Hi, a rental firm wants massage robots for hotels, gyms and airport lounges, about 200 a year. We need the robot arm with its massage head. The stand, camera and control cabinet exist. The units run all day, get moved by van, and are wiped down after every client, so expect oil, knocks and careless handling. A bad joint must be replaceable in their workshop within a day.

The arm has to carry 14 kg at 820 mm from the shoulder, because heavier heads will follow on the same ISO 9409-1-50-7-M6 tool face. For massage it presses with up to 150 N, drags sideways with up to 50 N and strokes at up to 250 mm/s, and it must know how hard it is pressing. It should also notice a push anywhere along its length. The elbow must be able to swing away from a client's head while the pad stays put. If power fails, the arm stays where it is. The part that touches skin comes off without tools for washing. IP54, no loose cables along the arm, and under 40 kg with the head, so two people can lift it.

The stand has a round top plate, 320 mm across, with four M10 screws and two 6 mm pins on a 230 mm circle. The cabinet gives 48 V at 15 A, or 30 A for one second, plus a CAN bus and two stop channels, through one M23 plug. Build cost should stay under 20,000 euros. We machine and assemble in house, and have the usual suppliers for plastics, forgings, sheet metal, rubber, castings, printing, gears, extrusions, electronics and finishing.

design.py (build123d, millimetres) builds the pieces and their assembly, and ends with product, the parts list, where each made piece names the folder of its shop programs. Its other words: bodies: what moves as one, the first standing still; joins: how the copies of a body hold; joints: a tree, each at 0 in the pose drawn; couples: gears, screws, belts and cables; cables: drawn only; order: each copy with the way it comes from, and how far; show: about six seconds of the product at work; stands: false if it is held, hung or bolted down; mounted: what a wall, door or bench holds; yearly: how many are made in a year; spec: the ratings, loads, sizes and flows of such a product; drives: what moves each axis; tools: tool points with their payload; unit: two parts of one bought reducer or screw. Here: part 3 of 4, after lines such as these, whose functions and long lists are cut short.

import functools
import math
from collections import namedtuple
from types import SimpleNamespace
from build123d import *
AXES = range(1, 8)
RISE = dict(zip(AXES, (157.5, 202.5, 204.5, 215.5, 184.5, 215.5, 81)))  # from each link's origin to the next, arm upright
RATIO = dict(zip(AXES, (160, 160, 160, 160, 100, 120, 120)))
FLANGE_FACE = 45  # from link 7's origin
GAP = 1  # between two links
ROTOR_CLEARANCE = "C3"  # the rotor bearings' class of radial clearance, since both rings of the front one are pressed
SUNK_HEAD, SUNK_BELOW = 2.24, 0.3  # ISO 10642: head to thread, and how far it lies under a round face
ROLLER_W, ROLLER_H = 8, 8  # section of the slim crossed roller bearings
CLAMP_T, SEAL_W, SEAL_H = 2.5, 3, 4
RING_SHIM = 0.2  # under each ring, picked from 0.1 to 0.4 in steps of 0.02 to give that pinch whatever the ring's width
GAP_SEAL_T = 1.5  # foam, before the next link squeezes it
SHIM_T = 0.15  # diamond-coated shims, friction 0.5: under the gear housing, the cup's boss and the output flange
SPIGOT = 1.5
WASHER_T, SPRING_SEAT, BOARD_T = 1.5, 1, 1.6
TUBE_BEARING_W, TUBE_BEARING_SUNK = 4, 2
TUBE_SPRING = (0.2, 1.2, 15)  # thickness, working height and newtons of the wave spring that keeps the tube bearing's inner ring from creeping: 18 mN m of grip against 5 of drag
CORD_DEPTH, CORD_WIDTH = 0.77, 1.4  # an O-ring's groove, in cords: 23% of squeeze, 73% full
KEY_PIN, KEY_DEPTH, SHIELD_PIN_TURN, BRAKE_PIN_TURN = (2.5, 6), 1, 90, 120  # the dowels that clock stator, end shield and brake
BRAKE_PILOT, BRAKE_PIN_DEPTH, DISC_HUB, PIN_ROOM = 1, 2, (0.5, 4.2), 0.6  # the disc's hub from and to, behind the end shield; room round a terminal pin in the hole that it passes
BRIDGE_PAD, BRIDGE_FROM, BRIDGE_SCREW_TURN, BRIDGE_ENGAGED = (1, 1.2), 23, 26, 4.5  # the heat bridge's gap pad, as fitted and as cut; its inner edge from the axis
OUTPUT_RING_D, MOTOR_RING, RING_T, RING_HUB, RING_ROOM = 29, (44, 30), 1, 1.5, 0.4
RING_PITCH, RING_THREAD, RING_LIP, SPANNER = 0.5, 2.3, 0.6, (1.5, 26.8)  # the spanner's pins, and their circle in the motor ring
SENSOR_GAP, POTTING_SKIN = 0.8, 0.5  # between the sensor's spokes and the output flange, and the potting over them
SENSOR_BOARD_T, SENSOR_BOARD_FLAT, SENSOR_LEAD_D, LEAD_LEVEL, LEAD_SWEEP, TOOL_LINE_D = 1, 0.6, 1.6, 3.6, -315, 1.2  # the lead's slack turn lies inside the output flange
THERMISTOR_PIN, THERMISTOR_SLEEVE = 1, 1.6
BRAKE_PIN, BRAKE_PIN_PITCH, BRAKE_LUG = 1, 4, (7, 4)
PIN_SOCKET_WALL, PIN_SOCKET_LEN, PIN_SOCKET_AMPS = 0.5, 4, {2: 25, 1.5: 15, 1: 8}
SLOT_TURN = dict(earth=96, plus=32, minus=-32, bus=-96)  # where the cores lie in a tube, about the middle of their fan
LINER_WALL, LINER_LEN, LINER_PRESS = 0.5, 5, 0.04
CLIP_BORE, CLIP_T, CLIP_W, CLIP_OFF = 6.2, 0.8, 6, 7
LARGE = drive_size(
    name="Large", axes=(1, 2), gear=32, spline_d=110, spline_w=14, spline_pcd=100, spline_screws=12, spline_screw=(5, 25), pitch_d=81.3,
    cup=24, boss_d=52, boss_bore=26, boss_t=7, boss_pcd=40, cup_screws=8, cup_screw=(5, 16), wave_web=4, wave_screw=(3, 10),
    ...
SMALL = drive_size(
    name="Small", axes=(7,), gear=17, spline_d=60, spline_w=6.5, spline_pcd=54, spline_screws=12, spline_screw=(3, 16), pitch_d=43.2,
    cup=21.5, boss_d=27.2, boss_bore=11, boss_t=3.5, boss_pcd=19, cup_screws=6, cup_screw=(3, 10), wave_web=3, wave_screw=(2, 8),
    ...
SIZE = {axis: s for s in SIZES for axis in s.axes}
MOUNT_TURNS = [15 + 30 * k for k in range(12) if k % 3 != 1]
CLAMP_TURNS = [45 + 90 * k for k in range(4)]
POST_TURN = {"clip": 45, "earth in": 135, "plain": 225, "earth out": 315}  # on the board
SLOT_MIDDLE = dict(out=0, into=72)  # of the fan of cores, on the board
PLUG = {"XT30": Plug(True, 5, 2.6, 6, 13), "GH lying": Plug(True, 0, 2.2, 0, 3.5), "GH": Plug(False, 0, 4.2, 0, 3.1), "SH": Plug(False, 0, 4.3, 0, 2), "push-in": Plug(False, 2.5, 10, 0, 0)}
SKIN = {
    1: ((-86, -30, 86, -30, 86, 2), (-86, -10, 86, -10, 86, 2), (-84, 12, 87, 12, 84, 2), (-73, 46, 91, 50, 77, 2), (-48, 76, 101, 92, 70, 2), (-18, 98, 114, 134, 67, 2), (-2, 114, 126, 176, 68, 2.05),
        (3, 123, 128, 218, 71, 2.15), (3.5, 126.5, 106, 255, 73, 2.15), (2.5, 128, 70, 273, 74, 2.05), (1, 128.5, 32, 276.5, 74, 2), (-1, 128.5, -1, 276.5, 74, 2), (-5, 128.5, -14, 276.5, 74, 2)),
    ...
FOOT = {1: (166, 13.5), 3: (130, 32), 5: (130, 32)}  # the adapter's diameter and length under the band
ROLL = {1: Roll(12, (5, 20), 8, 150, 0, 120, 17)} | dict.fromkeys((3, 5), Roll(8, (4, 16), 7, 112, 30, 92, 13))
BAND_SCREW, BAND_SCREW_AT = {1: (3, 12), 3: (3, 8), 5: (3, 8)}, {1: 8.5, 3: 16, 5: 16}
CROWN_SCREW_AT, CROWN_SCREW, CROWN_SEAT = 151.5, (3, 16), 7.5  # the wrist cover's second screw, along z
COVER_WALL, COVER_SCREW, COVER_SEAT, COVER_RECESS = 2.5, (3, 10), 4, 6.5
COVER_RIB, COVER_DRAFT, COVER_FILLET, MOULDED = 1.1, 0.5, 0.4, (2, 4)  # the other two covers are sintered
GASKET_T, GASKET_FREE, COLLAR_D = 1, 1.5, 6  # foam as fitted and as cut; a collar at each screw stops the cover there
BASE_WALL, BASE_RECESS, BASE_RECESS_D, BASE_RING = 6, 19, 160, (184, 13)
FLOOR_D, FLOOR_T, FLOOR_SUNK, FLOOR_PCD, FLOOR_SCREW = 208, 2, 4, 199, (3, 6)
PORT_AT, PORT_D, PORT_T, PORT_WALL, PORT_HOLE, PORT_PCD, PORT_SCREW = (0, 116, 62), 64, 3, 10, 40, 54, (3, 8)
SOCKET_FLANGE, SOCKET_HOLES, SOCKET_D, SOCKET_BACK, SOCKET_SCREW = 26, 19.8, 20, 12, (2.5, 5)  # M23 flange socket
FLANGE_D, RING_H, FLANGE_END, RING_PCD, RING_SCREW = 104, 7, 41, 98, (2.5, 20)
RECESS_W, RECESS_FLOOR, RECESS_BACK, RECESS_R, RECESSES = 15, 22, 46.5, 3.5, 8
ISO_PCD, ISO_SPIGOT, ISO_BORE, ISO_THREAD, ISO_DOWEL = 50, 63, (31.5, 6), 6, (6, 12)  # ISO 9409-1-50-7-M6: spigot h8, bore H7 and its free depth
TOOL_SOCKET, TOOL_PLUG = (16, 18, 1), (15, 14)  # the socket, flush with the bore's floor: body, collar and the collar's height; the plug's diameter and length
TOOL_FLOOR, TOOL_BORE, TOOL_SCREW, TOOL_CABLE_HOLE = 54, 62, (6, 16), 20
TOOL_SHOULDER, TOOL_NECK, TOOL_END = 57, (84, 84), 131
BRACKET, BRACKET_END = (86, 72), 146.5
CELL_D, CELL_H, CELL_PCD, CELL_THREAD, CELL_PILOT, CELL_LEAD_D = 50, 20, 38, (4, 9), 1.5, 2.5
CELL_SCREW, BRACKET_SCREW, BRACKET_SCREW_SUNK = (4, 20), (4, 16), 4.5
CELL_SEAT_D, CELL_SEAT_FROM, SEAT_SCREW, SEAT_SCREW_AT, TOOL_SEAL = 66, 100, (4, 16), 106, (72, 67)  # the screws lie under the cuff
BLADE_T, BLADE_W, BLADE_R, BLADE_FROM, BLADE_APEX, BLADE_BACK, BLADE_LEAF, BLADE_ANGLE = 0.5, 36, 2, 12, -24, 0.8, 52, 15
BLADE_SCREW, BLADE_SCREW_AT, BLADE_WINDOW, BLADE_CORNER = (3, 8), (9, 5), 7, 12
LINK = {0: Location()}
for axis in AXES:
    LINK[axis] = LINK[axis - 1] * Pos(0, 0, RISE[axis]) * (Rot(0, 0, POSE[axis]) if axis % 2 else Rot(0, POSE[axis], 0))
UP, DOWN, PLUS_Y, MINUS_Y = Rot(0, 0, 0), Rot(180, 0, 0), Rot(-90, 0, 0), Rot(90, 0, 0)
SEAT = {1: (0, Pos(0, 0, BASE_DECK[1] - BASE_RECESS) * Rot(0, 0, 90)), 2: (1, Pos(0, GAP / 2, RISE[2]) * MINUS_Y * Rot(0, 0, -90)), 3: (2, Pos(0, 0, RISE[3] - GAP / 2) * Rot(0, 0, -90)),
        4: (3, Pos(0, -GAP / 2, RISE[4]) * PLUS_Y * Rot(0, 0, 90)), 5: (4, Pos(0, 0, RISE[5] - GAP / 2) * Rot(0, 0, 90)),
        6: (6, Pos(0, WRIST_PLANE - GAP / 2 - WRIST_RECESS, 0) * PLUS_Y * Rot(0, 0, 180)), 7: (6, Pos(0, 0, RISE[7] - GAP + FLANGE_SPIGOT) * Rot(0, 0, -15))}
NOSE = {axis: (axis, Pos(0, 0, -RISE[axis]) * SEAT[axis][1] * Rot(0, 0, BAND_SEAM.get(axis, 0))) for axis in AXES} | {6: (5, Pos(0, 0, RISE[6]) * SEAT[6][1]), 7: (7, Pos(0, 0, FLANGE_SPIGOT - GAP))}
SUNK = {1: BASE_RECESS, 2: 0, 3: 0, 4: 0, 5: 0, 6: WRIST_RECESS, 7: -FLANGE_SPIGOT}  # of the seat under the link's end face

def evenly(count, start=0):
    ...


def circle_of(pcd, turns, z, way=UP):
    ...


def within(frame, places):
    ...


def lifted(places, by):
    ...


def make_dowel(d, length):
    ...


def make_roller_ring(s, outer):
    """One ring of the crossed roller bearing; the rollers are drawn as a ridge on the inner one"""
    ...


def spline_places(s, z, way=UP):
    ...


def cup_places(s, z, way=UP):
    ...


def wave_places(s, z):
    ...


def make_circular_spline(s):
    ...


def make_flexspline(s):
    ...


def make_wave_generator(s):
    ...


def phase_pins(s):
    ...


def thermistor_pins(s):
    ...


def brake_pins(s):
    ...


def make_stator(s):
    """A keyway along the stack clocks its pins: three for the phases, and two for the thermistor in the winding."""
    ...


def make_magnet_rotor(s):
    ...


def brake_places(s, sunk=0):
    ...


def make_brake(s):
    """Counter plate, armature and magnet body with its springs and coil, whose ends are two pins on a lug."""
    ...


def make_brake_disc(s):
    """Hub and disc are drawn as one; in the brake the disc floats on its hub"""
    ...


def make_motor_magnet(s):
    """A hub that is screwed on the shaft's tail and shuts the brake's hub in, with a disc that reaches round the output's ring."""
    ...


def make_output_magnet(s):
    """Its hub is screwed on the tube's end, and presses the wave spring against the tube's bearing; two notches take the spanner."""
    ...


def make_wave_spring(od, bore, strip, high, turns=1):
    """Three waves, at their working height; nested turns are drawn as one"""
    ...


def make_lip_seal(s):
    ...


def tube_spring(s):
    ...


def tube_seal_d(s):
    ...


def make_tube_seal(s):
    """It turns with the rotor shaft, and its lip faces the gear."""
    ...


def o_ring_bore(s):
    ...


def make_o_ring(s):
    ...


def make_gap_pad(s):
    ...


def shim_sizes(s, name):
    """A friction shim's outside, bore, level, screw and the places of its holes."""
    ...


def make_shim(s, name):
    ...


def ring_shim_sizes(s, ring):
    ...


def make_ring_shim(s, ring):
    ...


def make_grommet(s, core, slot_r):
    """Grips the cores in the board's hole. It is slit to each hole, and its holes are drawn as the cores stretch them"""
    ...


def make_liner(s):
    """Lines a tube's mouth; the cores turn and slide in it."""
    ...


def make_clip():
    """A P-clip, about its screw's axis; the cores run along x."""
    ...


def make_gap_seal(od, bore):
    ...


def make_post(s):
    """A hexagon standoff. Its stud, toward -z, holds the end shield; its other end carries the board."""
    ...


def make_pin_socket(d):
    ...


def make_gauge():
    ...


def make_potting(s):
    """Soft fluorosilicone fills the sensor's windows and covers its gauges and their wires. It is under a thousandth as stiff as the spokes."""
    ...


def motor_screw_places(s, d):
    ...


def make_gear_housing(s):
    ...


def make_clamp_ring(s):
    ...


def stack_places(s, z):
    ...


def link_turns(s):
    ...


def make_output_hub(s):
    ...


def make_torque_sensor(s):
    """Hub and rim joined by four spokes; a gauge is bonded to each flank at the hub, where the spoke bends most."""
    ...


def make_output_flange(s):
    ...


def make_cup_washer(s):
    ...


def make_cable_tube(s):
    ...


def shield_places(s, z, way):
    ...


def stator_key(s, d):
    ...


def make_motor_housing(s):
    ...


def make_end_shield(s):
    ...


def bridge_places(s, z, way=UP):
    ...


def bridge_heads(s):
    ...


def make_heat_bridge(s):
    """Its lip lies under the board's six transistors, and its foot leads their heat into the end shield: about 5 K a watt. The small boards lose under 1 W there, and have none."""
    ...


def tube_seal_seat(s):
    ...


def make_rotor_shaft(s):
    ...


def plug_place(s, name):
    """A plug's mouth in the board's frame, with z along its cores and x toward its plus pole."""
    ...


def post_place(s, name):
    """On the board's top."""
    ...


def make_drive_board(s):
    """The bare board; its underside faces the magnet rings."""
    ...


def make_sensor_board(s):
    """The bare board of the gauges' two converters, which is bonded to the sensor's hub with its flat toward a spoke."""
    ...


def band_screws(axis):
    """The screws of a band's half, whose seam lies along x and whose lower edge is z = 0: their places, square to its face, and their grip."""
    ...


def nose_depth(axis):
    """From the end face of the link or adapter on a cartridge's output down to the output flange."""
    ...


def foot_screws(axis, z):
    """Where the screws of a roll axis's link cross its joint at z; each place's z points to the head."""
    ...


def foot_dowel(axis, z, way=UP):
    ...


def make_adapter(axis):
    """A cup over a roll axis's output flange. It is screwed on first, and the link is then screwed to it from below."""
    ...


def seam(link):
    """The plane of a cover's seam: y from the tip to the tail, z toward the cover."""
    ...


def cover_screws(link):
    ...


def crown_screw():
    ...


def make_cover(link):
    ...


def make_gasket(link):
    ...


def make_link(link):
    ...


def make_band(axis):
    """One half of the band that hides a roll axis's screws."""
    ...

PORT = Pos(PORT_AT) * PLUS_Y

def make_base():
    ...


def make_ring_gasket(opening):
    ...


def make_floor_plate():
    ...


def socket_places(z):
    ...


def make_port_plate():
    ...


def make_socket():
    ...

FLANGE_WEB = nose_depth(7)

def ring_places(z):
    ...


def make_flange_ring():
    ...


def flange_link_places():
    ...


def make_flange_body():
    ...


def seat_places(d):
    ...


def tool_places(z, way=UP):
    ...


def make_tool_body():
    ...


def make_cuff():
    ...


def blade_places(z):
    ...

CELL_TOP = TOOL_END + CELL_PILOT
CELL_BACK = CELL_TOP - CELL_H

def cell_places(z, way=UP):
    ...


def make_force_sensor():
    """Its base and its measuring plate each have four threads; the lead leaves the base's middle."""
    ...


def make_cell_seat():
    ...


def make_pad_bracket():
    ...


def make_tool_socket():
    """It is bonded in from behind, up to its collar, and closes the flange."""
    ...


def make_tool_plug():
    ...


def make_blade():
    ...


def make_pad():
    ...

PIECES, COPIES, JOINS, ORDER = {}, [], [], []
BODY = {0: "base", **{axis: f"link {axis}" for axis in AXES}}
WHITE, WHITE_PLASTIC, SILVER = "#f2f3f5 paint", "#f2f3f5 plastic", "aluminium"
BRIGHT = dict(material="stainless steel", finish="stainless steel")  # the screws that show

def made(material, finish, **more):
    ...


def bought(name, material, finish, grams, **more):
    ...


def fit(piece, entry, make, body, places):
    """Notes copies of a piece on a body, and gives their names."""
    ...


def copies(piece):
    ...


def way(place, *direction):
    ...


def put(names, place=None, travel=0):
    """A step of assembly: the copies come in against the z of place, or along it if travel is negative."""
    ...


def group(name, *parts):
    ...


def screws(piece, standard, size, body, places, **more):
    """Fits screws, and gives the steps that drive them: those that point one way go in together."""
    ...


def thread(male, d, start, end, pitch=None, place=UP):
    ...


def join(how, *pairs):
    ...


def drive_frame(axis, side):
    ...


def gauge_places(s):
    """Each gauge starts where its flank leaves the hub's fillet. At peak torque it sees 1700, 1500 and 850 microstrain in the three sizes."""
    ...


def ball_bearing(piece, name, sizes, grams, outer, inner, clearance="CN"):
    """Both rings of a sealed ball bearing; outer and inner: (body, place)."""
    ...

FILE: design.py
def build_cartridge(axis):
    """Fits one drive, and gives the copies that the product names."""
    s, g, ratio, small = SIZE[axis], SIZE[axis].grams, RATIO[axis], SIZE[axis].kin is SMALL
    case, rotor, out = BODY[SEAT[axis][0]], f"rotor {axis}", BODY[NOSE[axis][0]]
    here, there, shared, on_board = drive_frame(axis, SEAT), drive_frame(axis, NOSE), "Small" if small else "Arm", Pos(0, 0, s.board) * DOWN
    behind = [Pos(0, 0, s.kin.stack - s.stack)]  # the place of what follows the motor's stack

    def part(piece, entry, make, body, places=(Location(),), size=s.kin):
        return fit(piece, entry, lambda: make(size), body, within(there if body == out else here, places))

    def own(piece, material, finish, make, body, places=(Location(),)):
        return part(f"{s.name} {piece}", made(material, finish), make, body, places)

    def by_motor(piece, entry, make, body):
        return part(f"{s.motor_name} {piece}", entry, make, body, size=s)

    def shim(name, body):
        od, bore, *_ = shim_sizes(s, name)
        return part(f"{s.name} {name} friction shim", bought(f"diamond-coated friction shim {bore:g} x {od:g} x {SHIM_T}", "spring steel", "nickel", round(0.0009 * (od**2 - bore**2), 1)), lambda s: make_shim(s, name), body)

    def ring_shim(ring, body):
        od, bore = ring_shim_sizes(s, ring)
        return part(f"{s.name} {ring} ring shim", bought(f"shim ring {bore:g} x {od:g} x {RING_SHIM}, from a graded set", "spring steel", "bright steel", round(0.0012 * (od**2 - bore**2), 1)), lambda s: make_ring_shim(s, ring), body)

    def pin_sockets(d, points):
        entry = bought(f"solder-in socket for a {d:g} mm pin, {PIN_SOCKET_AMPS[d]} A", "brass", "gold", round(0.05 * (d + 0.5), 2))
        return part(f"Pin socket {d:g} mm", entry, lambda s: make_pin_socket(d), case, [on_board * Pos(x, y) for x, y in points])

    def key_pin(places):
        return part("Clocking dowel", {"bought": "ISO2338 {}x{}".format(*KEY_PIN)}, lambda s: make_dowel(*KEY_PIN), case, places)

    def cap_screws(piece, size, body, places):
        return screws(f"{s.name} {piece} screw", "ISO4762", size, body, within(there if body == out else here, places))

    def fine(male, d, start):
        return [thread(male, d, start, start + RING_THREAD + 1.5 * RING_PITCH * male, RING_PITCH)]

    gear = f"strain wave reducer, hollow cup set {s.gear}, {ratio} to 1"
    motor = f"frameless torque motor {s.stator_d} x {s.stack}, 48 V, {s.motor}, with keyway, 10k thermistor and terminal pins"
    roller = f"slim crossed roller bearing {s.roller_d} x {s.roller_od} x {ROLLER_W}"
    brake_name = f"hollow spring-applied brake {s.brake_nm} N m, 48 V, {s.brake_d} x {s.brake_len}, with terminal pins"

    # The gear is built first, with its cup still round and its teeth in view.
    sensor = own("torque sensor", "aluminium 7075-T6", SILVER, make_torque_sensor, out)
    gauges = part("Strain gauge", bought("foil strain gauge 350 ohm", "polyimide and constantan", "#c8781e plastic", 0.01), lambda s: make_gauge(), out, gauge_places(s))
    converters = part(f"{shared} sensor board", made("FR4", "green"), make_sensor_board, out, [Pos(0, 0, s.sensor_top)])
    potting = part(f"{s.name} gauge potting", bought("soft fluorosilicone potting compound, 20 Shore A", "silicone", "light grey rubber", g["potting"]), make_potting, out)
    cup = part(f"Flexspline {s.gear} i{ratio}", bought(gear, "alloy steel", "bright steel", g["cup"]), make_flexspline, out)
    washer = own("cup washer", "stainless steel 304", "stainless steel", make_cup_washer, out, [Pos(0, 0, s.cup - s.boss_t - WASHER_T)])
    rollers = [part(f"{s.name} roller bearing {ring} ring", bought(roller, "bearing steel", "ground steel", g[ring]), lambda s, ring=ring: make_roller_ring(s, ring == "outer"), body)[0] for ring, body in (("outer", case), ("inner", out))]
    hub = own("output hub", "aluminium 7075-T6", SILVER, make_output_hub, out)
    flange = own("output flange", "aluminium 7075-T6", SILVER, make_output_flange, out)
    pipe = by_motor("cable tube", made("stainless steel 304", "stainless steel", threads=fine(True, s.tube[0], s.tube_end)), make_cable_tube, out)
    dowel = part(f"{s.name} dowel", {"bought": "ISO2338 {}x{}".format(*s.dowel)}, lambda s: make_dowel(*s.dowel), out, [Pos(s.dowel_r, 0, s.sensor_top + SENSOR_GAP)])
    liner = part(f"{shared} tube liner", bought(f"flanged PTFE bush for a {s.tube[1]:g} hole", "PTFE", "white plastic", 0.2 if small else 0.3), make_liner, out, [Pos(0, 0, s.sensor_top)])
    output = group(f"output {axis}", put(sensor), put(pipe, there, -20), put(liner, there, 15), put(gauges, there, 15), put(converters, there, 15), put(potting) | {"in_place": "poured"},
                   put(shim("cup", out), there, -130), put(cup, there, -130), put(washer, there, -130), cap_screws("cup", s.cup_screw, out, cup_places(s, s.cup - s.boss_t - WASHER_T, DOWN)),
                   put(rollers, there, -130), put(ring_shim("inner", out), there, -130), put(hub, there, -130),
                   put(shim("flange", out), there, 15), put(flange, there, 15), put(dowel, there, 25), cap_screws("stack", s.stack_screw, out, stack_places(s, s.out - s.stack_sunk)))

    clamp = own("clamp ring", "aluminium 7075-T6", SILVER, make_clamp_ring, case)
    seal = part(f"{s.name} lip seal", bought(f"rotary lip seal {s.out_d:g} x {s.out_d + 2 * SEAL_H:g} x {SEAL_W}", "rubber NBR", "black rubber", 4), make_lip_seal, case)
    closure = group(f"clamp {axis}", put(clamp), put(seal, here, 10))
    spline = part(f"Circular spline {s.gear} i{ratio}", bought(gear, "cast iron", "grey steel", g["spline"]), make_circular_spline, case)
    housing = own("gear housing", "aluminium 7075-T6", SILVER, make_gear_housing, case)
    gearbox = [put(housing), put(ring_shim("outer", case), here, 15), put(output, here, 130), put(closure, here, 40), *cap_screws("clamp", s.clamp_screw, case, circle_of(s.mount_pcd, CLAMP_TURNS, s.clamp_top)),
               put(spline, here, -100), *cap_screws("spline", s.spline_screw, case, spline_places(s, s.front, DOWN))]

    # The motor has no brake yet, so that its shaft can be turned while the wave generator enters the cup.
    shaft = by_motor("rotor shaft", made("alloy steel 42CrMo4", "blackened steel", threads=fine(True, s.tail_d, s.shaft_end)), make_rotor_shaft, rotor)
    magnets = by_motor("motor rotor", bought(motor, "steel ring with neodymium magnets", "nickel", g["rotor"]), make_magnet_rotor, rotor)
    front, rear = (ball_bearing(f"{s.name} rotor bearing", s.ball_name, s.ball, g["ball"], (case, here * Pos(0, 0, z)), (rotor, here * Pos(0, 0, z)), ROTOR_CLEARANCE) for z in (s.wall, s.rear_bearing))
    tube_seal = part(f"{shared} tube seal", bought(f"rotary lip seal {s.tube[0]} x {tube_seal_d(s)} x {SEAL_W}", "rubber NBR", "black rubber", 0.4 if small else 0.8), make_tube_seal, rotor, [Pos(0, 0, tube_seal_seat(s) - SEAL_W)])
    steady = ball_bearing(f"{shared} tube bearing", s.tube_bearing[0], (s.tube[0], s.tube_bearing[1], TUBE_BEARING_W), 0.9 if small else 1.6, (rotor, here * Pos(0, 0, s.steady)), (out, there * Pos(0, 0, s.steady)))
    spinner = group(f"rotor {axis}", put(shaft), put(magnets, here, -70), put(front, here, 25), put(rear, here, -40), put(tube_seal, here, -15), put(steady, here, -15))

    barrel = by_motor("motor housing", made("aluminium 6061-T6", SILVER), make_motor_housing, case)
    stator = by_motor("motor stator", bought(motor, "laminated steel with potted copper windings", "copper", g["stator"]), make_stator, case)
    key_place = stator_key(s, s.stator_d - 2 * KEY_DEPTH)
    key, shield_pin = key_pin(key_place), key_pin(circle_of(s.shield_pcd, [SHIELD_PIN_TURN], s.back - SPIGOT - KEY_PIN[1] / 2))
    brake_pin = key_pin(circle_of(s.brake_pcd, [BRAKE_PIN_TURN], s.shield - BRAKE_PIN_DEPTH))
    spring_kind = f"nested wave spring of {s.spring_turns} turns" if s.spring_turns > 1 else "wave spring washer"
    spring = part(f"{s.name} wave spring", bought("{} for bearing {}, {} x {} x {}, {} N".format(spring_kind, s.ball_name, *s.spring, s.spring_n), "spring steel", "bright steel", g["spring"], flexible=True),
                  lambda s: make_wave_spring(*s.spring, s.spring_h, s.spring_turns), case, [Pos(0, 0, s.rear_bearing - s.spring_h)])
    shield = own("end shield", "aluminium 6061-T6", SILVER, make_end_shield, case, behind)
    d, length, high = *s.board_screw, round(s.plate - s.board, 1)
    post_entry = bought(f"male-female hexagon standoff M{d:g} x {high:g} + {s.stud}, {2 * d:g} across flats", "steel", "zinc steel", round(0.027 * d * d * high, 1), threads=[thread(True, d, 0, -s.stud), thread(False, d, high, high - length)])
    posts = part(f"{s.name} board post", post_entry, make_post, case, shield_places(s, s.plate, DOWN))
    wave = part(f"Wave generator {s.gear} i{ratio}", bought(gear, "bearing steel", "bright steel", g["wave"]), make_wave_generator, rotor)
    o_ring = part(f"{s.name} motor O-ring", {"bought": f"ORING {o_ring_bore(s):g}x{s.cord:g}", "material": "rubber NBR"}, make_o_ring, case, [Pos(0, 0, s.groove + CORD_WIDTH * s.cord / 2)])
    engine = group(f"motor {axis}", put(barrel), put(key, here * key_place[0], 15), put(shield_pin, here, -15), put(stator, here, -60), put(spinner, here, -80), put(spring, here, -30),
                   put(shield, here, -60), put(brake_pin, here, -15), put(posts, here, -40), put(wave, here, 20), cap_screws("wave", s.wave_screw, rotor, wave_places(s, s.nose_end + s.wave_web)), put(o_ring, here, 25))

    # Brake, rings and board come last, and come off again from behind.
    brake = part(f"{s.name} brake", bought(brake_name, "steel and copper", "blackened steel", g["brake"]), make_brake, case, behind)
    disc = part(f"{s.name} brake disc", bought(brake_name, "steel with friction lining", "grey steel", g["disc"]), make_brake_disc, rotor, behind)
    motor_ring = part(f"{s.name} motor encoder ring", bought(f"nonius encoder ring {MOTOR_RING[0]} x {MOTOR_RING[1]}, 32 and 31 pole pairs, on a hub with thread M{s.tail_d} x {RING_PITCH}", "steel with bonded ferrite",
                                                             "dark grey plastic", g["ring"], threads=fine(False, s.tail_d, s.kin.shaft_end)), make_motor_magnet, rotor, behind)
    preload = part(f"{shared} tube spring", bought("wave spring washer {:g} x {} x {}, {} N".format(*tube_spring(s), TUBE_SPRING[2]), "spring steel", "bright steel", 0.08 if small else 0.11, flexible=True),
                   lambda s: make_wave_spring(*tube_spring(s), TUBE_SPRING[1]), out, [Pos(0, 0, s.steady - TUBE_SPRING[1])])
    out_ring = part(f"{s.name} output encoder ring", bought(f"nonius encoder ring {OUTPUT_RING_D}, 32 and 31 pole pairs, on a hub with thread M{s.tube[0]} x {RING_PITCH}", "steel with bonded ferrite",
                                                            "dark grey plastic", 6, threads=fine(False, s.tube[0], s.kin.tube_end)), make_output_magnet, out, behind)
    cooling = []
    if s.bridge_w:
        bridge = own("heat bridge", "aluminium 6061-T6", SILVER, make_heat_bridge, case)
        pad = part(f"{s.name} gap pad", bought(f"self-adhesive thermal gap pad, 5 W/mK, {BRIDGE_PAD[1]} thick, die-cut", "silicone", "light blue rubber", round(s.bridge_w * (s.board_flat[1] - BRIDGE_FROM) * 0.0034, 1)), make_gap_pad, case, [Pos(0, 0, s.board + BRIDGE_PAD[0])])
        cooling = [put(bridge, here, -30), *cap_screws("bridge", s.bridge_screw, case, bridge_places(s, bridge_heads(s), DOWN)), put(pad, here, -15)]
        join("glue", (pad, bridge))
    board = own("drive board", "FR4", "green", make_drive_board, case, [on_board])
    sockets = pin_sockets(s.pin, phase_pins(s)) + pin_sockets(BRAKE_PIN, brake_pins(s)) + pin_sockets(THERMISTOR_PIN, thermistor_pins(s))
    fitted_board = group(f"board {axis}", put(board), put(sockets, here, -10))
    name, core, slot_r = {5: ("Forearm", SMALL.core_d, SMALL.slot_r), 7: ("Tool", TOOL_LINE_D, s.slot_r)}.get(axis, (shared, s.core_d, s.slot_r))
    grommet = part(f"{name} harness grommet", bought(f"slit five-hole cable grommet for a {s.tube[1]:g} hole, cores {core:g}", "silicone", "black rubber", 0.2 if small else 0.5),
                   lambda s: make_grommet(s, core, slot_r), case, [on_board * Pos(0, 0, BOARD_T) * Rot(0, 0, SLOT_MIDDLE["out" if axis < 6 else "into"])])
    clip = [] if small else part("Harness clip", bought(f"nylon P-clip for a {CLIP_BORE:g} bundle", "PA6", "white plastic", 0.2), lambda s: make_clip(), case, [on_board * post_place(s, "clip")])
    board_screws = [on_board * post_place(s, name) * Pos(0, 0, 2 * CLIP_T * (name == "clip") * len(clip)) for name in POST_TURN]
    cartridge = group(f"drive {axis}", gearbox, put(engine, here, -100), screws(f"{shared} motor screw", "ISO10642", s.motor_screw, case, within(here, lifted(motor_screw_places(s, s.skirt_d), -SUNK_BELOW))),
                      put(brake + disc, here, -30), cap_screws("brake", s.brake_screw, case, brake_places(s, s.brake_screw[0])), put(motor_ring, here, -20), put(preload, here, -15), put(out_ring, here, -15),
                      cooling, put(fitted_board, here, -15), [put(clip, here, -15)] * len(clip), cap_screws("board", s.board_screw, case, board_screws), put(grommet, here, -15), put(shim("mount", case), here, -120))
    join("glue", (stator, barrel), (magnets, shaft), (gauges + converters + potting, sensor))
    # The front bearing goes into the warmed housing, with retaining compound against creep. The wave springs press harder than the gear thrusts outward, and keep it on its shoulder.
    join("press", (front[:1] + key + shield_pin, barrel), ([front[1], rear[1], steady[0], *tube_seal], shaft), (brake_pin, shield), (seal, clamp), (dowel, flange), (pipe, sensor), (liner, pipe))
    join("solder", (sockets, board))
    join("snap", (grommet, board))
    return SimpleNamespace(cartridge=cartridge, motor=stator + magnets, gear=wave + cup, here=here, there=there,
                           mount=lambda: cap_screws("mount", s.mount_screw, case, circle_of(s.mount_pcd, MOUNT_TURNS, s.clamp_top)))


def mount(axis, carrier):
    """The steps that put a cartridge into its link, and the sliding seal round it."""
    s, drive, link = SIZE[axis], DRIVE[axis], SEAT[axis][0]
    name, od, bore = ("Base", FOOT[1][0], BASE_RECESS_D + 1) if axis == 1 else (s.name, s.gap_seal, s.flange_d + 3)
    seal = fit(f"{name} gap seal", bought(f"self-adhesive PTFE-faced foam seal ring {bore} x {od} x {GAP_SEAL_T}", "foam", "light grey plastic", 2), lambda: make_gap_seal(od, bore), BODY[link], [drive.here * Pos(0, 0, s.seat + SUNK[axis])])
    join("glue", (seal, carrier))
    return [put(drive.cartridge, drive.here, 150), *drive.mount(), put(seal, drive.here, 60)]


def fasten(axis):
    """The steps that screw a link or an adapter to a cartridge's output."""
    s = SIZE[axis]
    return screws(f"{s.name} link screw", "ISO4762", s.link_screw, BODY[NOSE[axis][0]], within(DRIVE[axis].there, circle_of(s.out_pcd, link_turns(s), s.out + s.link_grip)))


def adapt(axis, link):
    """The steps that fit a roll axis's adapter, the link on it, and the band round it."""
    s, roll, high, body = SIZE[axis], ROLL[axis], FOOT[axis][1], BODY[axis]
    frame = DRIVE[axis].there * Pos(0, 0, s.out - nose_depth(axis))
    adapter = fit(f"{s.name} link adapter", made("aluminium 6061-T6", SILVER), lambda: make_adapter(axis), body, [frame])
    dowel = fit(f"{s.name} dowel", *PIECES[f"{s.name} dowel"], body, within(frame, foot_dowel(axis, high - s.dowel[1] / 2)))
    join("press", (dowel, adapter))
    order = [put(group(f"adapter {axis}", put(adapter), put(dowel, frame, 20)), frame, 60), *fasten(axis), put(link, frame, 160),
             *screws(f"{s.name} foot screw", "ISO4762", roll.screw, body, within(frame, lifted(foot_screws(axis, high), roll.grip)))]
    places = [frame * Rot(0, 0, turn) for turn in (0, 180)]
    piece, alloy = ("Base band", "aluminium 6063-T6") if axis == 1 else ("Arm band", "aluminium 5052-H32")
    for name, place in zip(fit(piece, made(alloy, SILVER), lambda: make_band(axis), body, places), places):
        order.append(put([name], place * PLUS_Y, 100))
        order += screws(f"{piece} screw", "ISO10642", BAND_SCREW[axis], body, within(place, lifted(band_screws(axis)[0], -SUNK_BELOW)), **BRIGHT)
    return order


def close(link, name):
    """The steps that fit a link's gasket and cover."""
    frame, body = LINK[link], BODY[link]
    gasket = fit(f"{name} gasket", made("foam", "white rubber"), lambda: make_gasket(link), body, [frame * seam(link)])
    cover = fit(f"{name} cover", made("PC-ABS V0", WHITE_PLASTIC) if link in MOULDED else made("PA12", WHITE), lambda: make_cover(link), body, [frame * seam(link)])
    order = [put(gasket, frame * seam(link), 110), put(cover, frame * seam(link), 110), *screws("Cover screw", "ISO7380", COVER_SCREW, body, within(frame, lifted(cover_screws(link), COVER_SEAT)), **BRIGHT)]
    return order + (screws("Crown screw", "ISO7380", CROWN_SCREW, body, [frame * crown_screw() * Pos(0, 0, CROWN_SEAT)], **BRIGHT) if link == 6 else [])


def build_arm():
    base = fit("Base", made("aluminium A356-T6", WHITE), make_base, BODY[0], [Location()])
    casting = {0: base} | {link: fit(f"Link {link}", made("aluminium A356-T6", WHITE), lambda link=link: make_link(link), BODY[link], [LINK[link]]) for link in SKIN}
    plate = fit("Connector plate", made("aluminium 5052-H32", SILVER), make_port_plate, BODY[0], [PORT])
    socket = fit("Cabinet socket", bought("M23 hybrid flange socket, 48 V 30 A, earth, bus and two stop channels, with its seal", "brass", "nickel", 45), make_socket, BODY[0], [PORT * Pos(0, 0, PORT_T)])
    port = group("connector", put(plate), put(socket, PORT, 25), screws("Socket screw", "ISO4762", SOCKET_SCREW, BODY[0], within(PORT, socket_places(PORT_T + 2.5))))
    wrist = group("wrist", put(casting[6]), mount(6, casting[6]))
    port_gasket, floor_gasket = (fit(f"{name} gasket", made("foam", "black rubber"), lambda opening=opening: make_ring_gasket(opening), BODY[0], [place * Pos(0, 0, -GASKET_T)])
                                 for name, opening, place in (("Connector", PORT_HOLE, PORT), ("Floor", BASE_RING[0], Pos(0, 0, FLOOR_SUNK) * DOWN)))
    order = [put(base), put(port_gasket, PORT, 40), put(port, PORT, 40), *screws("Connector plate screw", "ISO7380", PORT_SCREW, BODY[0], within(PORT, circle_of(PORT_PCD, evenly(4, 45), PORT_T)))]
    # Links 1 and 3 have no cover. Their drives are plugged outside, and go in while the link's foot is still open, through which the harness is drawn back.
    for axis in (1, 3):
        loaded = group(f"link {axis} with drive {axis + 1}", put(casting[axis]), mount(axis + 1, casting[axis]))
        order += [*mount(axis, casting[axis - 1]), *adapt(axis, loaded), put(casting[axis + 1], DRIVE[axis + 1].there, 160), *fasten(axis + 1)]
    order += [*mount(5, casting[4]), *adapt(5, casting[5])]
    order += [put(wrist, DRIVE[6].there, -220), *fasten(6), *mount(7, casting[6])]
    for link, name in ((2, "Shoulder"), (4, "Elbow"), (5, "Forearm"), (6, "Wrist")):
        order += close(link, name)
    floor = Pos(0, 0, FLOOR_SUNK - FLOOR_T)
    order += [put(floor_gasket, floor, -20), put(fit("Floor plate", made("aluminium 5052-H32", SILVER), make_floor_plate, BODY[0], [floor]), floor, -20),
              *screws("Floor screw", "ISO7380", FLOOR_SCREW, BODY[0], within(floor, circle_of(FLOOR_PCD, evenly(6), 0, DOWN)))]
    return order


def build_tool():
    hand, body = LINK[7], BODY[7]

    def part(piece, entry, make, place=Location()):
        return fit(piece, entry, make, body, [hand * place])

    face = part("Flange body", made("aluminium 6061-T6", SILVER), make_flange_body)
    socket = part("Tool socket", bought(f"flush socket {TOOL_SOCKET[0]} with 3 concentric contacts in a steel shell, IP67", "steel", "nickel", 3), make_tool_socket)
    flange = group("flange", put(face), put(socket, hand, -40), put(part("Flange ring", made("stainless steel 304", "polished steel"), make_flange_ring), hand, -15),
                   screws("Flange ring screw", "ISO4762", RING_SCREW, body, within(hand, ring_places(RECESS_FLOOR)), **BRIGHT))
    pin = part("Tool dowel", {"bought": "ISO2338 {}x{}".format(*ISO_DOWEL)}, lambda: make_dowel(*ISO_DOWEL), Pos(ISO_PCD / 2, 0, FLANGE_FACE - ISO_DOWEL[1] / 2))
    neck = part("Tool body", made("aluminium 6061-T6", "black paint"), make_tool_body)
    cuff = part("Cuff", made("silicone", "black rubber"), make_cuff)
    bracket = part("Pad bracket", made("acetal (POM)", "white plastic"), make_pad_bracket)
    blade = part("Spring blade", made("stainless spring steel 301", "stainless steel", flexible=True), make_blade)
    pad = part("Massage pad", made("silicone", "#b8968c rubber"), make_pad)
    seat = part("Force sensor seat", made("aluminium 6061-T6", SILVER), make_cell_seat)
    d, deep = CELL_THREAD
    cell = part("Force sensor", bought(f"flange-type force sensor {CELL_D} x {CELL_H}, 300 N, compensated for off-centre loads, with 3.3 V amplifier and lead", "aluminium", SILVER, 90,
                                       threads=[thread(False, d, 0, -deep, place=place) for place in cell_places(CELL_TOP) + cell_places(CELL_BACK, DOWN)]), make_force_sensor)
    plug = part("Tool plug", bought(f"spring-pin plug {TOOL_PLUG[0]} with a neodymium ring magnet, 3 poles", "neodymium magnet in TPU", "black plastic", 5), make_tool_plug, Pos(0, 0, FLANGE_FACE - ISO_BORE[1]))
    seal = part("Tool gap seal", bought("self-adhesive PTFE-faced foam seal ring {1} x {0} x {2}".format(*TOOL_SEAL, GAP_SEAL_T), "foam", "light grey plastic", 0.3), lambda: make_gap_seal(*TOOL_SEAL), Pos(0, 0, TOOL_END - GAP))
    head = group("pad bracket", put(seat), put(cell, hand, 20), screws("Force sensor screw", "ISO4762", CELL_SCREW, body, within(hand, cell_places(CELL_SEAT_FROM, DOWN))),
                 put(bracket, hand, 20), screws("Bracket screw", "ISO4762", BRACKET_SCREW, body, within(hand, cell_places(BRACKET_END - BRACKET_SCREW_SUNK))),
                 put(blade, hand, 30), screws("Blade screw", "ISO7380", BLADE_SCREW, body, within(hand, blade_places(BRACKET_END + BLADE_T))))
    stem = group("tool body", put(neck), put(pin, hand, -20), put(seal, hand, 20))
    join("press", (pin, neck), (cuff, neck))  # the cuff holds by its own stretch
    join("glue", (socket, face), (seal, neck))
    join("magnet", (plug, socket))
    join("snap", (pad, bracket))
    return [put(flange, hand, 60), *screws("Small link screw", "ISO4762", SMALL.link_screw, body, within(hand, lifted(flange_link_places(), FLANGE_WEB + SMALL.link_grip - FLANGE_FACE))),
            put(stem, hand, 30), *screws("Tool screw", "ISO4762", TOOL_SCREW, body, within(hand, tool_places(TOOL_FLOOR))), put(plug, hand, 110), put(head, hand, 70),
            *screws("Seat screw", "ISO10642", SEAT_SCREW, body, within(hand, lifted(seat_places(TOOL_NECK[0]), -SUNK_BELOW))), put(cuff, hand, 140), put(pad, hand, 50)]


DRIVE = {axis: build_cartridge(axis) for axis in AXES}
MAIN_ORDER = build_arm() + build_tool()


# ---------------------------------------------------------------- cables
# Supply: 48 V, 15 A (30 A for a second), from the cabinet, which has the fuse and the braking shunt and holds the sum of the axes to that, through the base's socket and from board to board on J1 and J2.
#   Red and blue cores, 2.5 mm2 on keyed plugs that lie flat. The wrist has 0.5 mm2 on push-in terminals, since no such plug passes its tube, behind a 5 A fuse on A5's board.
#   Each bridge has its own 80 V polymer capacitors: 246, 164 and 39 uF, for about 1 V of ripple at peak current.
# Earth: a green core from the socket to a post of each board, which bonds that drive's housing and the link that carries it.
# Bus cable (grey, J3 and J4): the CAN pair, which the two wrist boards end with 240 ohm each, and two stop channels, each through its own contact in the cabinet. Every controller watches both.
#   Stop 1 (48 V) feeds the gate drivers and holds on a transistor in series with the brake. Stop 2 feeds the brake and enables the gate drivers. Either one, opened, takes the torque away and closes the brake.
#   At the stop button the drives first halt and close their brakes, and the contacts open 0.3 s later (stop category 1). A 24 V clamp across each coil makes the brake close fast.
#   The brakes open at 48 V with 0.21, 0.15 and 0.1 A; the cabinet then lowers stop 2 to 24 V, 0.54 A in all.
#   No line opens a brake past these: that takes both channels and the axis's own controller. With both on, a controller that falls silent leaves the motor's phases shorted.
#   Rescue without mains: the cabinet's battery feeds the supply, a two-contact hold-to-run button closes both channels, and a selector names one axis on the bus. That drive alone opens its brake,
#   carries the weight and yields to the helper's hand. On shorted phases alone, A2 and A4 would sink at about 3 degrees a second with the rated load.
# Logic: 5 V and 3.3 V, 0.25 A, made on each board from the supply by a 100 V converter.
# Motors: three sleeved pins each, into sockets at the board's bridge (16, 9, 4.2 and 2.5 A rated; 19, 12 and 5 A at the axes' peak torque). Brakes: two pins each, into sockets at the board's switch.
# Current: phases U and W return through a shunt each (2, 3 and 10 milliohm), which an amplifier of gain 20 reads through two thin tracks from its pads.
# Heat: two more pins bring the winding's thermistor to the board, and a second one lies at the bridge. At 100 C in the winding or 85 C at the bridge the arm lifts off, halts and closes its brakes.
# Encoders: both rings are read by heads under the board.
# Torque sensors: each of the two bridges has its own feed and converter on the sensor board. A screened four-core lead, plugged at both ends, brings 3.3 V, and takes the checked readings through the tube to J5, whose fifth pole earths the screen.
# Force sensor: its lead ends in the plug on the flange's socket, from which three cores go through A7's tube to the tool plug of that board.
# The harness is gripped only on the boards: by the grommet of one and the clip of the next. It turns freely in the tube's liner, so the twist spreads over the tube and the whole link,
#   where it has a slack turn as well: 250 to 380 degrees a metre. The tool line and each sensor's lead have slack turns too.
# The plugs and lugs on the cores are drawn as straight runs of their length, and the fine wires from a sensor board to its gauges are left out
CORES = {"earth": ("green rubber", 0), "minus": ("blue rubber", -1), "plus": ("red rubber", 1), "bus": ("grey rubber", 0)}  # finish, and side of the plug
BEND, CLEAR_OF_GROMMET, APPROACH = 3.3, 1.5, 16  # a bend's radius in diameters; straight runs out of a tube and into a clip
CLIP_TURN = dict(earth=225, plus=135, minus=45, bus=-45)  # where the cores lie in a clip, from the side away from the board


def coil(radius, z0, z1, start, sweep=360, step=60, about=UP):
    count = abs(sweep) // step
    return [tuple((about * Rot(0, 0, start + sweep * k / count) * Pos(radius, 0, z0 + (z1 - z0) * k / count)).position) for k in range(count + 1)]


# The harness's corners in each link: (x, y, z), from the drive before, round its slack turn, to the next board.
HARNESS = {0: ((0, 88, 62), (20, 72, 30)),
           1: ((0, 0, 30), *coil(34, 40, 66, 0), (25, 80, 108)),
           2: ((0, -68, 0), *coil(34, 76, 86, 120, -300, about=MINUS_Y), (-22, -78, 44), (-10, -62, 84)),
           3: ((0, 0, 58), *coil(34, 66, 86, 180), (-20, -70, 128)),
           4: ((0, 60, 0), *coil(32, 68, 78, 300, -300, about=PLUS_Y), (20, 72, 40), (8, 58, 76)),
           5: ((0, 0, 54), *coil(28, 58, 82, 0, 720), (0, 68, 122), (0, 91.5, 156), (0, 91.5, 180), (0, 91.5, RISE[6]))}
WRIST_RISE, EARTH_LOOP = dict(plus=(9, 7), minus=(10, 10), bus=(11, 7)), 12  # of each core over the boards of A6 and A7; the earth makes a loop between two near posts
CABLES = []


def lay(d, finish, corners, widest=10):
    """Notes a cable along (body, point) corners, each rounded as widely as its legs allow, up to widest diameters."""
    bodies, points = zip(*corners)
    ways = [(b - a).normalized() for a, b in zip(points, points[1:])]
    halves = [0, *(math.tan(math.radians(a.get_angle(b)) / 2) for a, b in zip(ways, ways[1:])), 0]
    room = [0.998 * (b - a).length / max(u + v, 0.001) for a, b, u, v in zip(points, points[1:], halves, halves[1:])]
    through = [(bodies[0], points[0], ways[0])]
    for k in range(1, len(points) - 1):
        a, b, radius = ways[k - 1], ways[k], min(room[k - 1], room[k], widest * d)
        angle, start, inward = 2 * math.atan(halves[k]), points[k] - a * radius * halves[k], b - a * a.dot(b)
        spans = math.ceil(angle / 0.45) if angle > 0.1 else 0
        arc = [(start + (a * math.sin(turn) + inward.normalized() * (1 - math.cos(turn))) * radius, a * math.cos(turn) + inward.normalized() * math.sin(turn))
               for turn in (angle * n / spans for n in range(spans + 1))] if spans else [(points[k], a + b)]
        for point, heading in arc:
            if (point - through[-1][1]).length > 0.3 * d:
                through.append((bodies[k], point, heading))
    through = [t for t in through if (t[1] - points[-1]).length > 0.3 * d] + [(bodies[-1], points[-1], ways[-1])]
    CABLES.append({"d": d, "finish": finish, "through": [[body, [round(v, 3) for v in p], [round(v, 4) for v in w.normalized()]] for body, p, w in through]})


def on(link, frame, *points):
    return [(BODY[link], (frame * Pos(*point)).position) for point in points]


def board_frame(axis):
    return DRIVE[axis].here * Pos(0, 0, SIZE[axis].board) * DOWN


def lead_out(s, name, side=0):
    """A core's straight run out of a plug, in the board's frame."""
    plug = PLUG[s.plugs[name][0]]
    return [(plug_place(s, name) * Pos(side * plug.pitch / 2, 0, z)).position for z in dict.fromkeys((-plug.enters, plug.reach))]


def terminal(axis, core, side):
    """The same for a core of the harness; the earth starts on a post's screw, and out of A6's tube it takes the post that keeps it clear of the sensor's lead."""
    s = SIZE[axis]
    if core == "earth":
        return [(post_place(s, "plain" if (axis, side) == (6, "in") else f"earth {side}") * Pos(0, 0, s.board_screw[0])).position]
    return lead_out(s, f"bus {side}" if core == "bus" else "wrist out" if (axis, side) == (5, "out") else f"power {side}", CORES[core][1])


def slot(s, core, side):
    """A core's place in a tube, in the board's frame. At A6 the harness comes in through the tube; elsewhere it goes out."""
    return (Rot(0, 0, SLOT_MIDDLE[side] + SLOT_TURN[core] * (1 if side == "into" else -1)) * Pos(s.slot_r, 0)).position

def through_tube(axis, d, run, place, rise=0):
    """From a run on a board, over and along the tube to its output end; from a plug that lies, a core first turns back."""
    s, end = SIZE[axis], run[-1]
    top = max(end.Z, BOARD_T + CLEAR_OF_GROMMET) + BEND * d + rise
    far = end.X + BEND * d + 3.5 + 4 * (place.Y > 0)
    over = [(far, end.Y, end.Z), (far, place.Y, top)] if end.X - run[0].X > d else [(end.X, end.Y, top)]
    return (on(SEAT[axis][0], board_frame(axis), *run, *over, *[(place.X, place.Y, z) for z in (top, BOARD_T + CLEAR_OF_GROMMET, -6)])
            + on(NOSE[axis][0], DRIVE[axis].there, *[(place.X, -place.Y, z) for z in (s.sensor_top - LINER_LEN - 1, s.out + CLEAR_OF_GROMMET)]))


def clip_place(s):
    """The middle of a board's clip, with z along the cores and x away from the board."""
    return Plane((post_place(s, "clip") * Pos(0, -CLIP_OFF, CLIP_BORE / 2 + CLIP_T)).position, (0, 0, 1), (-1, 0, 0)).location


def from_clip(axis, core):
    """From a core's place in the clip to its plug or post."""
    s, run = SIZE[axis], terminal(axis, core, "in")
    held = [(clip_place(s) * Rot(0, 0, CLIP_TURN[core]) * Pos(s.core_d / math.sqrt(2), 0, z)).position for z in (-CLIP_W / 2, CLIP_W / 2)]
    a, b = held[-1], run[-1]
    if core == "earth":
        (_, mouth, middle), above = s.plugs["power in"], 2 * PLUG["XT30"].level + BOARD_T + s.core_d
        between = [(a.X - 5, a.Y, a.Z), (mouth + 12, middle - 7, a.Z), (mouth + 1, middle - 7, above), (b.X + 7, b.Y - 2, above)]
    else:
        leave, enter = (0.45, 0.22) if core == "minus" else (0.3, 0.3)  # shares of the way that run straight
        between = [(a.X - leave * (a.X - b.X), a.Y, a.Z), (b.X + enter * (a.X - b.X), b.Y, b.Z)]
    return on(SEAT[axis][0], board_frame(axis), *held, *between, *run[::-1])


def alongside(link, corners, start, end):
    """Carries a core on beside the harness's corners in a link. start, end: (place, radius, turn), with z along the cores and x through their middle."""
    (first, r0, turn0), (last, r1, turn1) = start, end
    line = [first.position, *corners, last.position]
    ways = [(b - a).normalized() for a, b in zip(line, line[1:])]
    across = [Plane(first).x_dir]
    for a, b in zip(ways, ways[1:]):
        across.append(across[-1] - (a + b) * (across[-1].dot(b) / (1 + a.dot(b))))
    turn1 += math.degrees(math.atan2(across[-1].cross(Plane(last).x_dir).dot(ways[-1]), across[-1].dot(Plane(last).x_dir)))
    out = []
    for k, (point, a, b, u) in enumerate(zip(corners, ways, ways[1:], across)):
        share = k / (len(corners) - 1)
        offset = u.rotate(Axis((0, 0, 0), a), turn0 + (turn1 - turn0) * share) * (r0 + (r1 - r0) * share)
        out.append((BODY[link], point + offset - a * (offset.dot(b) / (1 + a.dot(b)))))
    return out


def down_to(axis, run, rise):
    return on(SEAT[axis][0], board_frame(axis), run[-1] + Vector(0, 0, rise), *run[::-1])


def lay_harness(core):
    finish, turn = CORES[core][0], SLOT_TURN[core]
    for axis in range(0, 6):
        s = SMALL if axis == 5 else LARGE
        d, corners = s.core_d, [point for _, point in on(axis, LINK[axis], *HARNESS[axis])]
        if axis:
            start = DRIVE[axis].there * Pos(0, 0, SIZE[axis].out + CLEAR_OF_GROMMET)
            first = through_tube(axis, d, terminal(axis, core, "out"), slot(s, core, "out"), 3 * (core == "earth"))
        else:
            start = PORT * Pos(0, 0, PORT_T - SOCKET_BACK) * DOWN
            first = on(0, start * Rot(0, 0, turn), (s.slot_r, 0, 0))
        if axis < 5:
            clip = board_frame(axis + 1) * clip_place(SIZE[axis + 1])
            corners, end, last = [*corners, (clip * Pos(0, 0, -APPROACH)).position], (clip, d / math.sqrt(2), CLIP_TURN[core]), from_clip(axis + 1, core)
        else:
            mouth = DRIVE[6].there * Pos(0, 0, s.out + CLEAR_OF_GROMMET) * DOWN * Rot(0, 0, SLOT_MIDDLE["into"])
            end, last = (mouth, s.slot_r, turn), through_tube(6, d, terminal(6, core, "in"), slot(s, core, "into"), 3 * (core in ("earth", "bus")))[::-1]
        lay(d, finish, first + alongside(axis, corners, (start, s.slot_r, turn), end) + last)
    leaves, enters = terminal(6, core, "out"), terminal(7, core, "in")
    if core == "earth":
        post = (board_frame(6).inverse() * board_frame(7) * Pos(enters[0])).position
        lay(d, finish, down_to(6, leaves, EARTH_LOOP)[::-1] + down_to(6, [post], EARTH_LOOP))
    else:
        lay(d, finish, down_to(6, leaves, WRIST_RISE[core][0])[::-1] + down_to(7, enters, WRIST_RISE[core][1]))


def lead_slack(s):
    """The corners of a sensor's lead, over the sensor's top: out of the tube, round its slack turn, and down into the plug on the sensor board."""
    (od, bore), landed = s.sensor_board, SENSOR_BOARD_T + SENSOR_LEAD_D / 2
    return [(0, 0, LEAD_LEVEL), *coil(od / 2 - 2 * SENSOR_LEAD_D, LEAD_LEVEL, LEAD_LEVEL, s.lead_turn, LEAD_SWEEP + 45, 45), coil((od + bore) / 4, landed, landed, s.lead_turn + LEAD_SWEEP)[0]]


def lay_sensor_lead(axis):
    s, d = SIZE[axis], SENSOR_LEAD_D
    lay(d, "white rubber", through_tube(axis, d, lead_out(s, "sensor"), Vector())[:-1] + on(NOSE[axis][0], DRIVE[axis].there * Pos(0, 0, s.sensor_top), *lead_slack(s)))


def lay_tool_line():
    """In the tube it winds twice round the sensor's lead, which gives it slack."""
    s, place, plug_end = SMALL, slot(SMALL, "bus", "into"), FLANGE_FACE - ISO_BORE[1] + TOOL_PLUG[1]
    slack = coil(s.slot_r, s.tube_end + 10, s.tube_top - 12, -math.degrees(math.atan2(place.Y, place.X)), 720)
    socket = on(7, DRIVE[7].there, *[(place.X, -place.Y, z) for z in (s.tube_top - LINER_LEN, s.out - TOOL_SOCKET[2])])
    lay(TOOL_LINE_D, "black rubber", through_tube(7, TOOL_LINE_D, lead_out(s, "tool"), place)[:-2] + on(6, DRIVE[7].here, *slack[:6]) + on(7, DRIVE[7].there, *slack[6:]) + socket)
    slack = coil(TOOL_CABLE_HOLE, TOOL_FLOOR + 14, CELL_SEAT_FROM - 12, 0, 720)
    lay(CELL_LEAD_D, "black rubber", on(7, LINK[7], (0, 0, plug_end), (0, 0, TOOL_FLOOR + 12), *slack, (0, 0, CELL_SEAT_FROM - 10), (0, 0, CELL_BACK)))


for core in CORES:
    lay_harness(core)
for axis in AXES:
    lay_sensor_lead(axis)
lay_tool_line()

SHOW = (((8, 34, 26, 32, 30, -28, -30), 1), ((26, 12, 2, 1, -4, -7, -60), 0.9), ((29, 8, -5, 1, -10, -6, -60), 0.4), ((-17, -1, 1, 5, 9, -12, 30), 1.3),
        ((-12, 3, -3, 9, 7, -18, 120), 1), ((-21, -7, 3, 3, 10, -6, 40), 0.9), ((0,) * 7, 0.7))

if __name__ == "__main__":
    assembly = Compound(children=[
        *copies("Large torque sensor"),  # Large torque sensor
        *copies("Strain gauge"),  # Strain gauge
        *copies("Arm sensor board"),  # Arm sensor board
        *copies("Large gauge potting"),  # Large gauge potting
        *copies("Flexspline 32 i160"),  # Flexspline 32 i160
        *copies("Large cup washer"),  # Large cup washer
        *copies("Large roller bearing outer ring"),  # Large roller bearing outer ring
        *copies("Large roller bearing inner ring"),  # Large roller bearing inner ring
        *copies("Large output hub"),  # Large output hub
        *copies("Large output flange"),  # Large output flange
        *copies("Large cable tube"),  # Large cable tube
        *copies("Large dowel"),  # Large dowel
        *copies("Arm tube liner"),  # Arm tube liner
        *copies("Large cup friction shim"),  # Large cup friction shim
        *copies("Large cup screw"),  # Large cup screw
        *copies("Large inner ring shim"),  # Large inner ring shim
        *copies("Large flange friction shim"),  # Large flange friction shim
        *copies("Large stack screw"),  # Large stack screw
        *copies("Large clamp ring"),  # Large clamp ring
        *copies("Large lip seal"),  # Large lip seal
        *copies("Circular spline 32 i160"),  # Circular spline 32 i160
        *copies("Large gear housing"),  # Large gear housing
        *copies("Large outer ring shim"),  # Large outer ring shim
        *copies("Large clamp screw"),  # Large clamp screw
        *copies("Large spline screw"),  # Large spline screw
        *copies("Large rotor shaft"),  # Large rotor shaft
        *copies("Large motor rotor"),  # Large motor rotor
        *copies("Large rotor bearing outer ring"),  # Large rotor bearing outer ring
        *copies("Large rotor bearing inner ring"),  # Large rotor bearing inner ring
        *copies("Arm tube seal"),  # Arm tube seal
        *copies("Arm tube bearing outer ring"),  # Arm tube bearing outer ring
        *copies("Arm tube bearing inner ring"),  # Arm tube bearing inner ring
        *copies("Large motor housing"),  # Large motor housing
        *copies("Large motor stator"),  # Large motor stator
        *copies("Clocking dowel"),  # Clocking dowel
        *copies("Large wave spring"),  # Large wave spring
        *copies("Large end shield"),  # Large end shield
        *copies("Large board post"),  # Large board post
        *copies("Wave generator 32 i160"),  # Wave generator 32 i160
        *copies("Large motor O-ring"),  # Large motor O-ring
        *copies("Large wave screw"),  # Large wave screw
        *copies("Large brake"),  # Large brake
        *copies("Large brake disc"),  # Large brake disc
        *copies("Large motor encoder ring"),  # Large motor encoder ring
        *copies("Arm tube spring"),  # Arm tube spring
        *copies("Large output encoder ring"),  # Large output encoder ring
        *copies("Large heat bridge"),  # Large heat bridge
        *copies("Large gap pad"),  # Large gap pad
        *copies("Large bridge screw"),  # Large bridge screw
        *copies("Large drive board"),  # Large drive board
        *copies("Pin socket 2 mm"),  # Pin socket 2 mm
        *copies("Pin socket 1 mm"),  # Pin socket 1 mm
        *copies("Arm harness grommet"),  # Arm harness grommet
        *copies("Harness clip"),  # Harness clip
        *copies("Arm motor screw"),  # Arm motor screw
        *copies("Large brake screw"),  # Large brake screw
        *copies("Large board screw"),  # Large board screw
        *copies("Large mount friction shim"),  # Large mount friction shim
        *copies("Medium torque sensor"),  # Medium torque sensor
        *copies("Medium gauge potting"),  # Medium gauge potting
        *copies("Flexspline 25 i160"),  # Flexspline 25 i160
        *copies("Medium cup washer"),  # Medium cup washer
        *copies("Medium roller bearing outer ring"),  # Medium roller bearing outer ring
        *copies("Medium roller bearing inner ring"),  # Medium roller bearing inner ring
        *copies("Medium output hub"),  # Medium output hub
        *copies("Medium output flange"),  # Medium output flange
        *copies("Medium cable tube"),  # Medium cable tube
        *copies("Medium dowel"),  # Medium dowel
        *copies("Medium cup friction shim"),  # Medium cup friction shim
        *copies("Medium cup screw"),  # Medium cup screw
        *copies("Medium inner ring shim"),  # Medium inner ring shim
        *copies("Medium flange friction shim"),  # Medium flange friction shim
        *copies("Medium stack screw"),  # Medium stack screw
        *copies("Medium clamp ring"),  # Medium clamp ring
        *copies("Medium lip seal"),  # Medium lip seal
        *copies("Circular spline 25 i160"),  # Circular spline 25 i160
        *copies("Medium gear housing"),  # Medium gear housing
        *copies("Medium outer ring shim"),  # Medium outer ring shim
        *copies("Medium clamp screw"),  # Medium clamp screw
        *copies("Medium spline screw"),  # Medium spline screw
        *copies("Medium rotor shaft"),  # Medium rotor shaft
        *copies("Medium motor rotor"),  # Medium motor rotor
        *copies("Medium rotor bearing outer ring"),  # Medium rotor bearing outer ring
        *copies("Medium rotor bearing inner ring"),  # Medium rotor bearing inner ring
        *copies("Medium motor housing"),  # Medium motor housing
        *copies("Medium motor stator"),  # Medium motor stator
        *copies("Medium wave spring"),  # Medium wave spring
        *copies("Medium end shield"),  # Medium end shield
        *copies("Medium board post"),  # Medium board post
        *copies("Wave generator 25 i160"),  # Wave generator 25 i160
        *copies("Medium motor O-ring"),  # Medium motor O-ring
        *copies("Medium wave screw"),  # Medium wave screw
        *copies("Medium brake"),  # Medium brake
        *copies("Medium brake disc"),  # Medium brake disc
        *copies("Medium motor encoder ring"),  # Medium motor encoder ring
        *copies("Medium output encoder ring"),  # Medium output encoder ring
        *copies("Medium heat bridge"),  # Medium heat bridge
        *copies("Medium gap pad"),  # Medium gap pad
        *copies("Medium bridge screw"),  # Medium bridge screw
        *copies("Medium drive board"),  # Medium drive board
        *copies("Pin socket 1.5 mm"),  # Pin socket 1.5 mm
        *copies("Medium brake screw"),  # Medium brake screw
        *copies("Medium board screw"),  # Medium board screw
        *copies("Medium mount friction shim"),  # Medium mount friction shim
        *copies("Flexspline 25 i100"),  # Flexspline 25 i100
        *copies("Circular spline 25 i100"),  # Circular spline 25 i100
        *copies("Wave generator 25 i100"),  # Wave generator 25 i100
        *copies("Forearm harness grommet"),  # Forearm harness grommet
        *copies("Small torque sensor"),  # Small torque sensor
        *copies("Small sensor board"),  # Small sensor board
        *copies("Small gauge potting"),  # Small gauge potting
        *copies("Flexspline 17 i120"),  # Flexspline 17 i120
        *copies("Small cup washer"),  # Small cup washer
        *copies("Small roller bearing outer ring"),  # Small roller bearing outer ring
        *copies("Small roller bearing inner ring"),  # Small roller bearing inner ring
        *copies("Small output hub"),  # Small output hub
        *copies("Small output flange"),  # Small output flange
        *copies("Wrist cable tube"),  # Wrist cable tube
        *copies("Small dowel"),  # Small dowel
        *copies("Small tube liner"),  # Small tube liner
        *copies("Small cup friction shim"),  # Small cup friction shim
        *copies("Small cup screw"),  # Small cup screw
        *copies("Small inner ring shim"),  # Small inner ring shim
        *copies("Small flange friction shim"),  # Small flange friction shim
        *copies("Small stack screw"),  # Small stack screw
        *copies("Small clamp ring"),  # Small clamp ring
        *copies("Small lip seal"),  # Small lip seal
        *copies("Circular spline 17 i120"),  # Circular spline 17 i120
        *copies("Small gear housing"),  # Small gear housing
        *copies("Small outer ring shim"),  # Small outer ring shim
        *copies("Small clamp screw"),  # Small clamp screw
        *copies("Small spline screw"),  # Small spline screw
        *copies("Wrist rotor shaft"),  # Wrist rotor shaft
        *copies("Wrist motor rotor"),  # Wrist motor rotor
        *copies("Small rotor bearing outer ring"),  # Small rotor bearing outer ring
        *copies("Small rotor bearing inner ring"),  # Small rotor bearing inner ring
        *copies("Small tube seal"),  # Small tube seal
        *copies("Small tube bearing outer ring"),  # Small tube bearing outer ring
        *copies("Small tube bearing inner ring"),  # Small tube bearing inner ring
        *copies("Wrist motor housing"),  # Wrist motor housing
        *copies("Wrist motor stator"),  # Wrist motor stator
        *copies("Small wave spring"),  # Small wave spring
        *copies("Small end shield"),  # Small end shield
        *copies("Small board post"),  # Small board post
        *copies("Wave generator 17 i120"),  # Wave generator 17 i120
        *copies("Small motor O-ring"),  # Small motor O-ring
        *copies("Small wave screw"),  # Small wave screw
        *copies("Small brake"),  # Small brake
        *copies("Small brake disc"),  # Small brake disc
        *copies("Small motor encoder ring"),  # Small motor encoder ring
        *copies("Small tube spring"),  # Small tube spring
        *copies("Small output encoder ring"),  # Small output encoder ring
        *copies("Small drive board"),  # Small drive board
        *copies("Small harness grommet"),  # Small harness grommet
        *copies("Small motor screw"),  # Small motor screw
        *copies("Small brake screw"),  # Small brake screw
        *copies("Small board screw"),  # Small board screw
        *copies("Small mount friction shim"),  # Small mount friction shim
        *copies("Small cable tube"),  # Small cable tube
        *copies("Small rotor shaft"),  # Small rotor shaft
        *copies("Small motor rotor"),  # Small motor rotor
        *copies("Small motor housing"),  # Small motor housing
        *copies("Small motor stator"),  # Small motor stator
        *copies("Tool harness grommet"),  # Tool harness grommet
        *copies("Base"),  # Base
        *copies("Link 1"),  # Link 1
        *copies("Link 2"),  # Link 2
        *copies("Link 3"),  # Link 3
        *copies("Link 4"),  # Link 4
        *copies("Link 5"),  # Link 5
        *copies("Link 6"),  # Link 6
        *copies("Connector plate"),  # Connector plate
        *copies("Cabinet socket"),  # Cabinet socket
        *copies("Socket screw"),  # Socket screw
        *copies("Small gap seal"),  # Small gap seal
        *copies("Small mount screw"),  # Small mount screw
        *copies("Connector gasket"),  # Connector gasket
        *copies("Floor gasket"),  # Floor gasket
        *copies("Connector plate screw"),  # Connector plate screw
        *copies("Large gap seal"),  # Large gap seal
        *copies("Large mount screw"),  # Large mount screw
        *copies("Base gap seal"),  # Base gap seal
        *copies("Large link adapter"),  # Large link adapter
        *copies("Large link screw"),  # Large link screw
        *copies("Large foot screw"),  # Large foot screw
        *copies("Base band"),  # Base band
        *copies("Base band screw"),  # Base band screw
        *copies("Medium gap seal"),  # Medium gap seal
        *copies("Medium mount screw"),  # Medium mount screw
        *copies("Medium link adapter"),  # Medium link adapter
        *copies("Medium link screw"),  # Medium link screw
        *copies("Medium foot screw"),  # Medium foot screw
        *copies("Arm band"),  # Arm band
        *copies("Arm band screw"),  # Arm band screw
        *copies("Small link screw"),  # Small link screw
        *copies("Shoulder gasket"),  # Shoulder gasket
        *copies("Shoulder cover"),  # Shoulder cover
        *copies("Cover screw"),  # Cover screw
        *copies("Elbow gasket"),  # Elbow gasket
        *copies("Elbow cover"),  # Elbow cover
        *copies("Forearm gasket"),  # Forearm gasket
        *copies("Forearm cover"),  # Forearm cover
        *copies("Wrist gasket"),  # Wrist gasket
        *copies("Wrist cover"),  # Wrist cover
        *copies("Crown screw"),  # Crown screw
        *copies("Floor plate"),  # Floor plate
        *copies("Floor screw"),  # Floor screw
        *copies("Flange body"),  # Flange body
        *copies("Tool socket"),  # Tool socket
        *copies("Flange ring"),  # Flange ring
        *copies("Flange ring screw"),  # Flange ring screw
        *copies("Tool dowel"),  # Tool dowel
        *copies("Tool body"),  # Tool body
        *copies("Cuff"),  # Cuff
        *copies("Pad bracket"),  # Pad bracket
        *copies("Spring blade"),  # Spring blade
        *copies("Massage pad"),  # Massage pad
        *copies("Force sensor seat"),  # Force sensor seat
        *copies("Force sensor"),  # Force sensor
        *copies("Tool plug"),  # Tool plug
        *copies("Tool gap seal"),  # Tool gap seal
        *copies("Force sensor screw"),  # Force sensor screw
        *copies("Bracket screw"),  # Bracket screw
        *copies("Blade screw"),  # Blade screw
        *copies("Tool screw"),  # Tool screw
        *copies("Seat screw"),  # Seat screw
    ])

AXIS_WAY = {axis: way(LINK[axis], *((0, 0, 1) if axis % 2 else (0, 1, 0))) for axis in AXES}
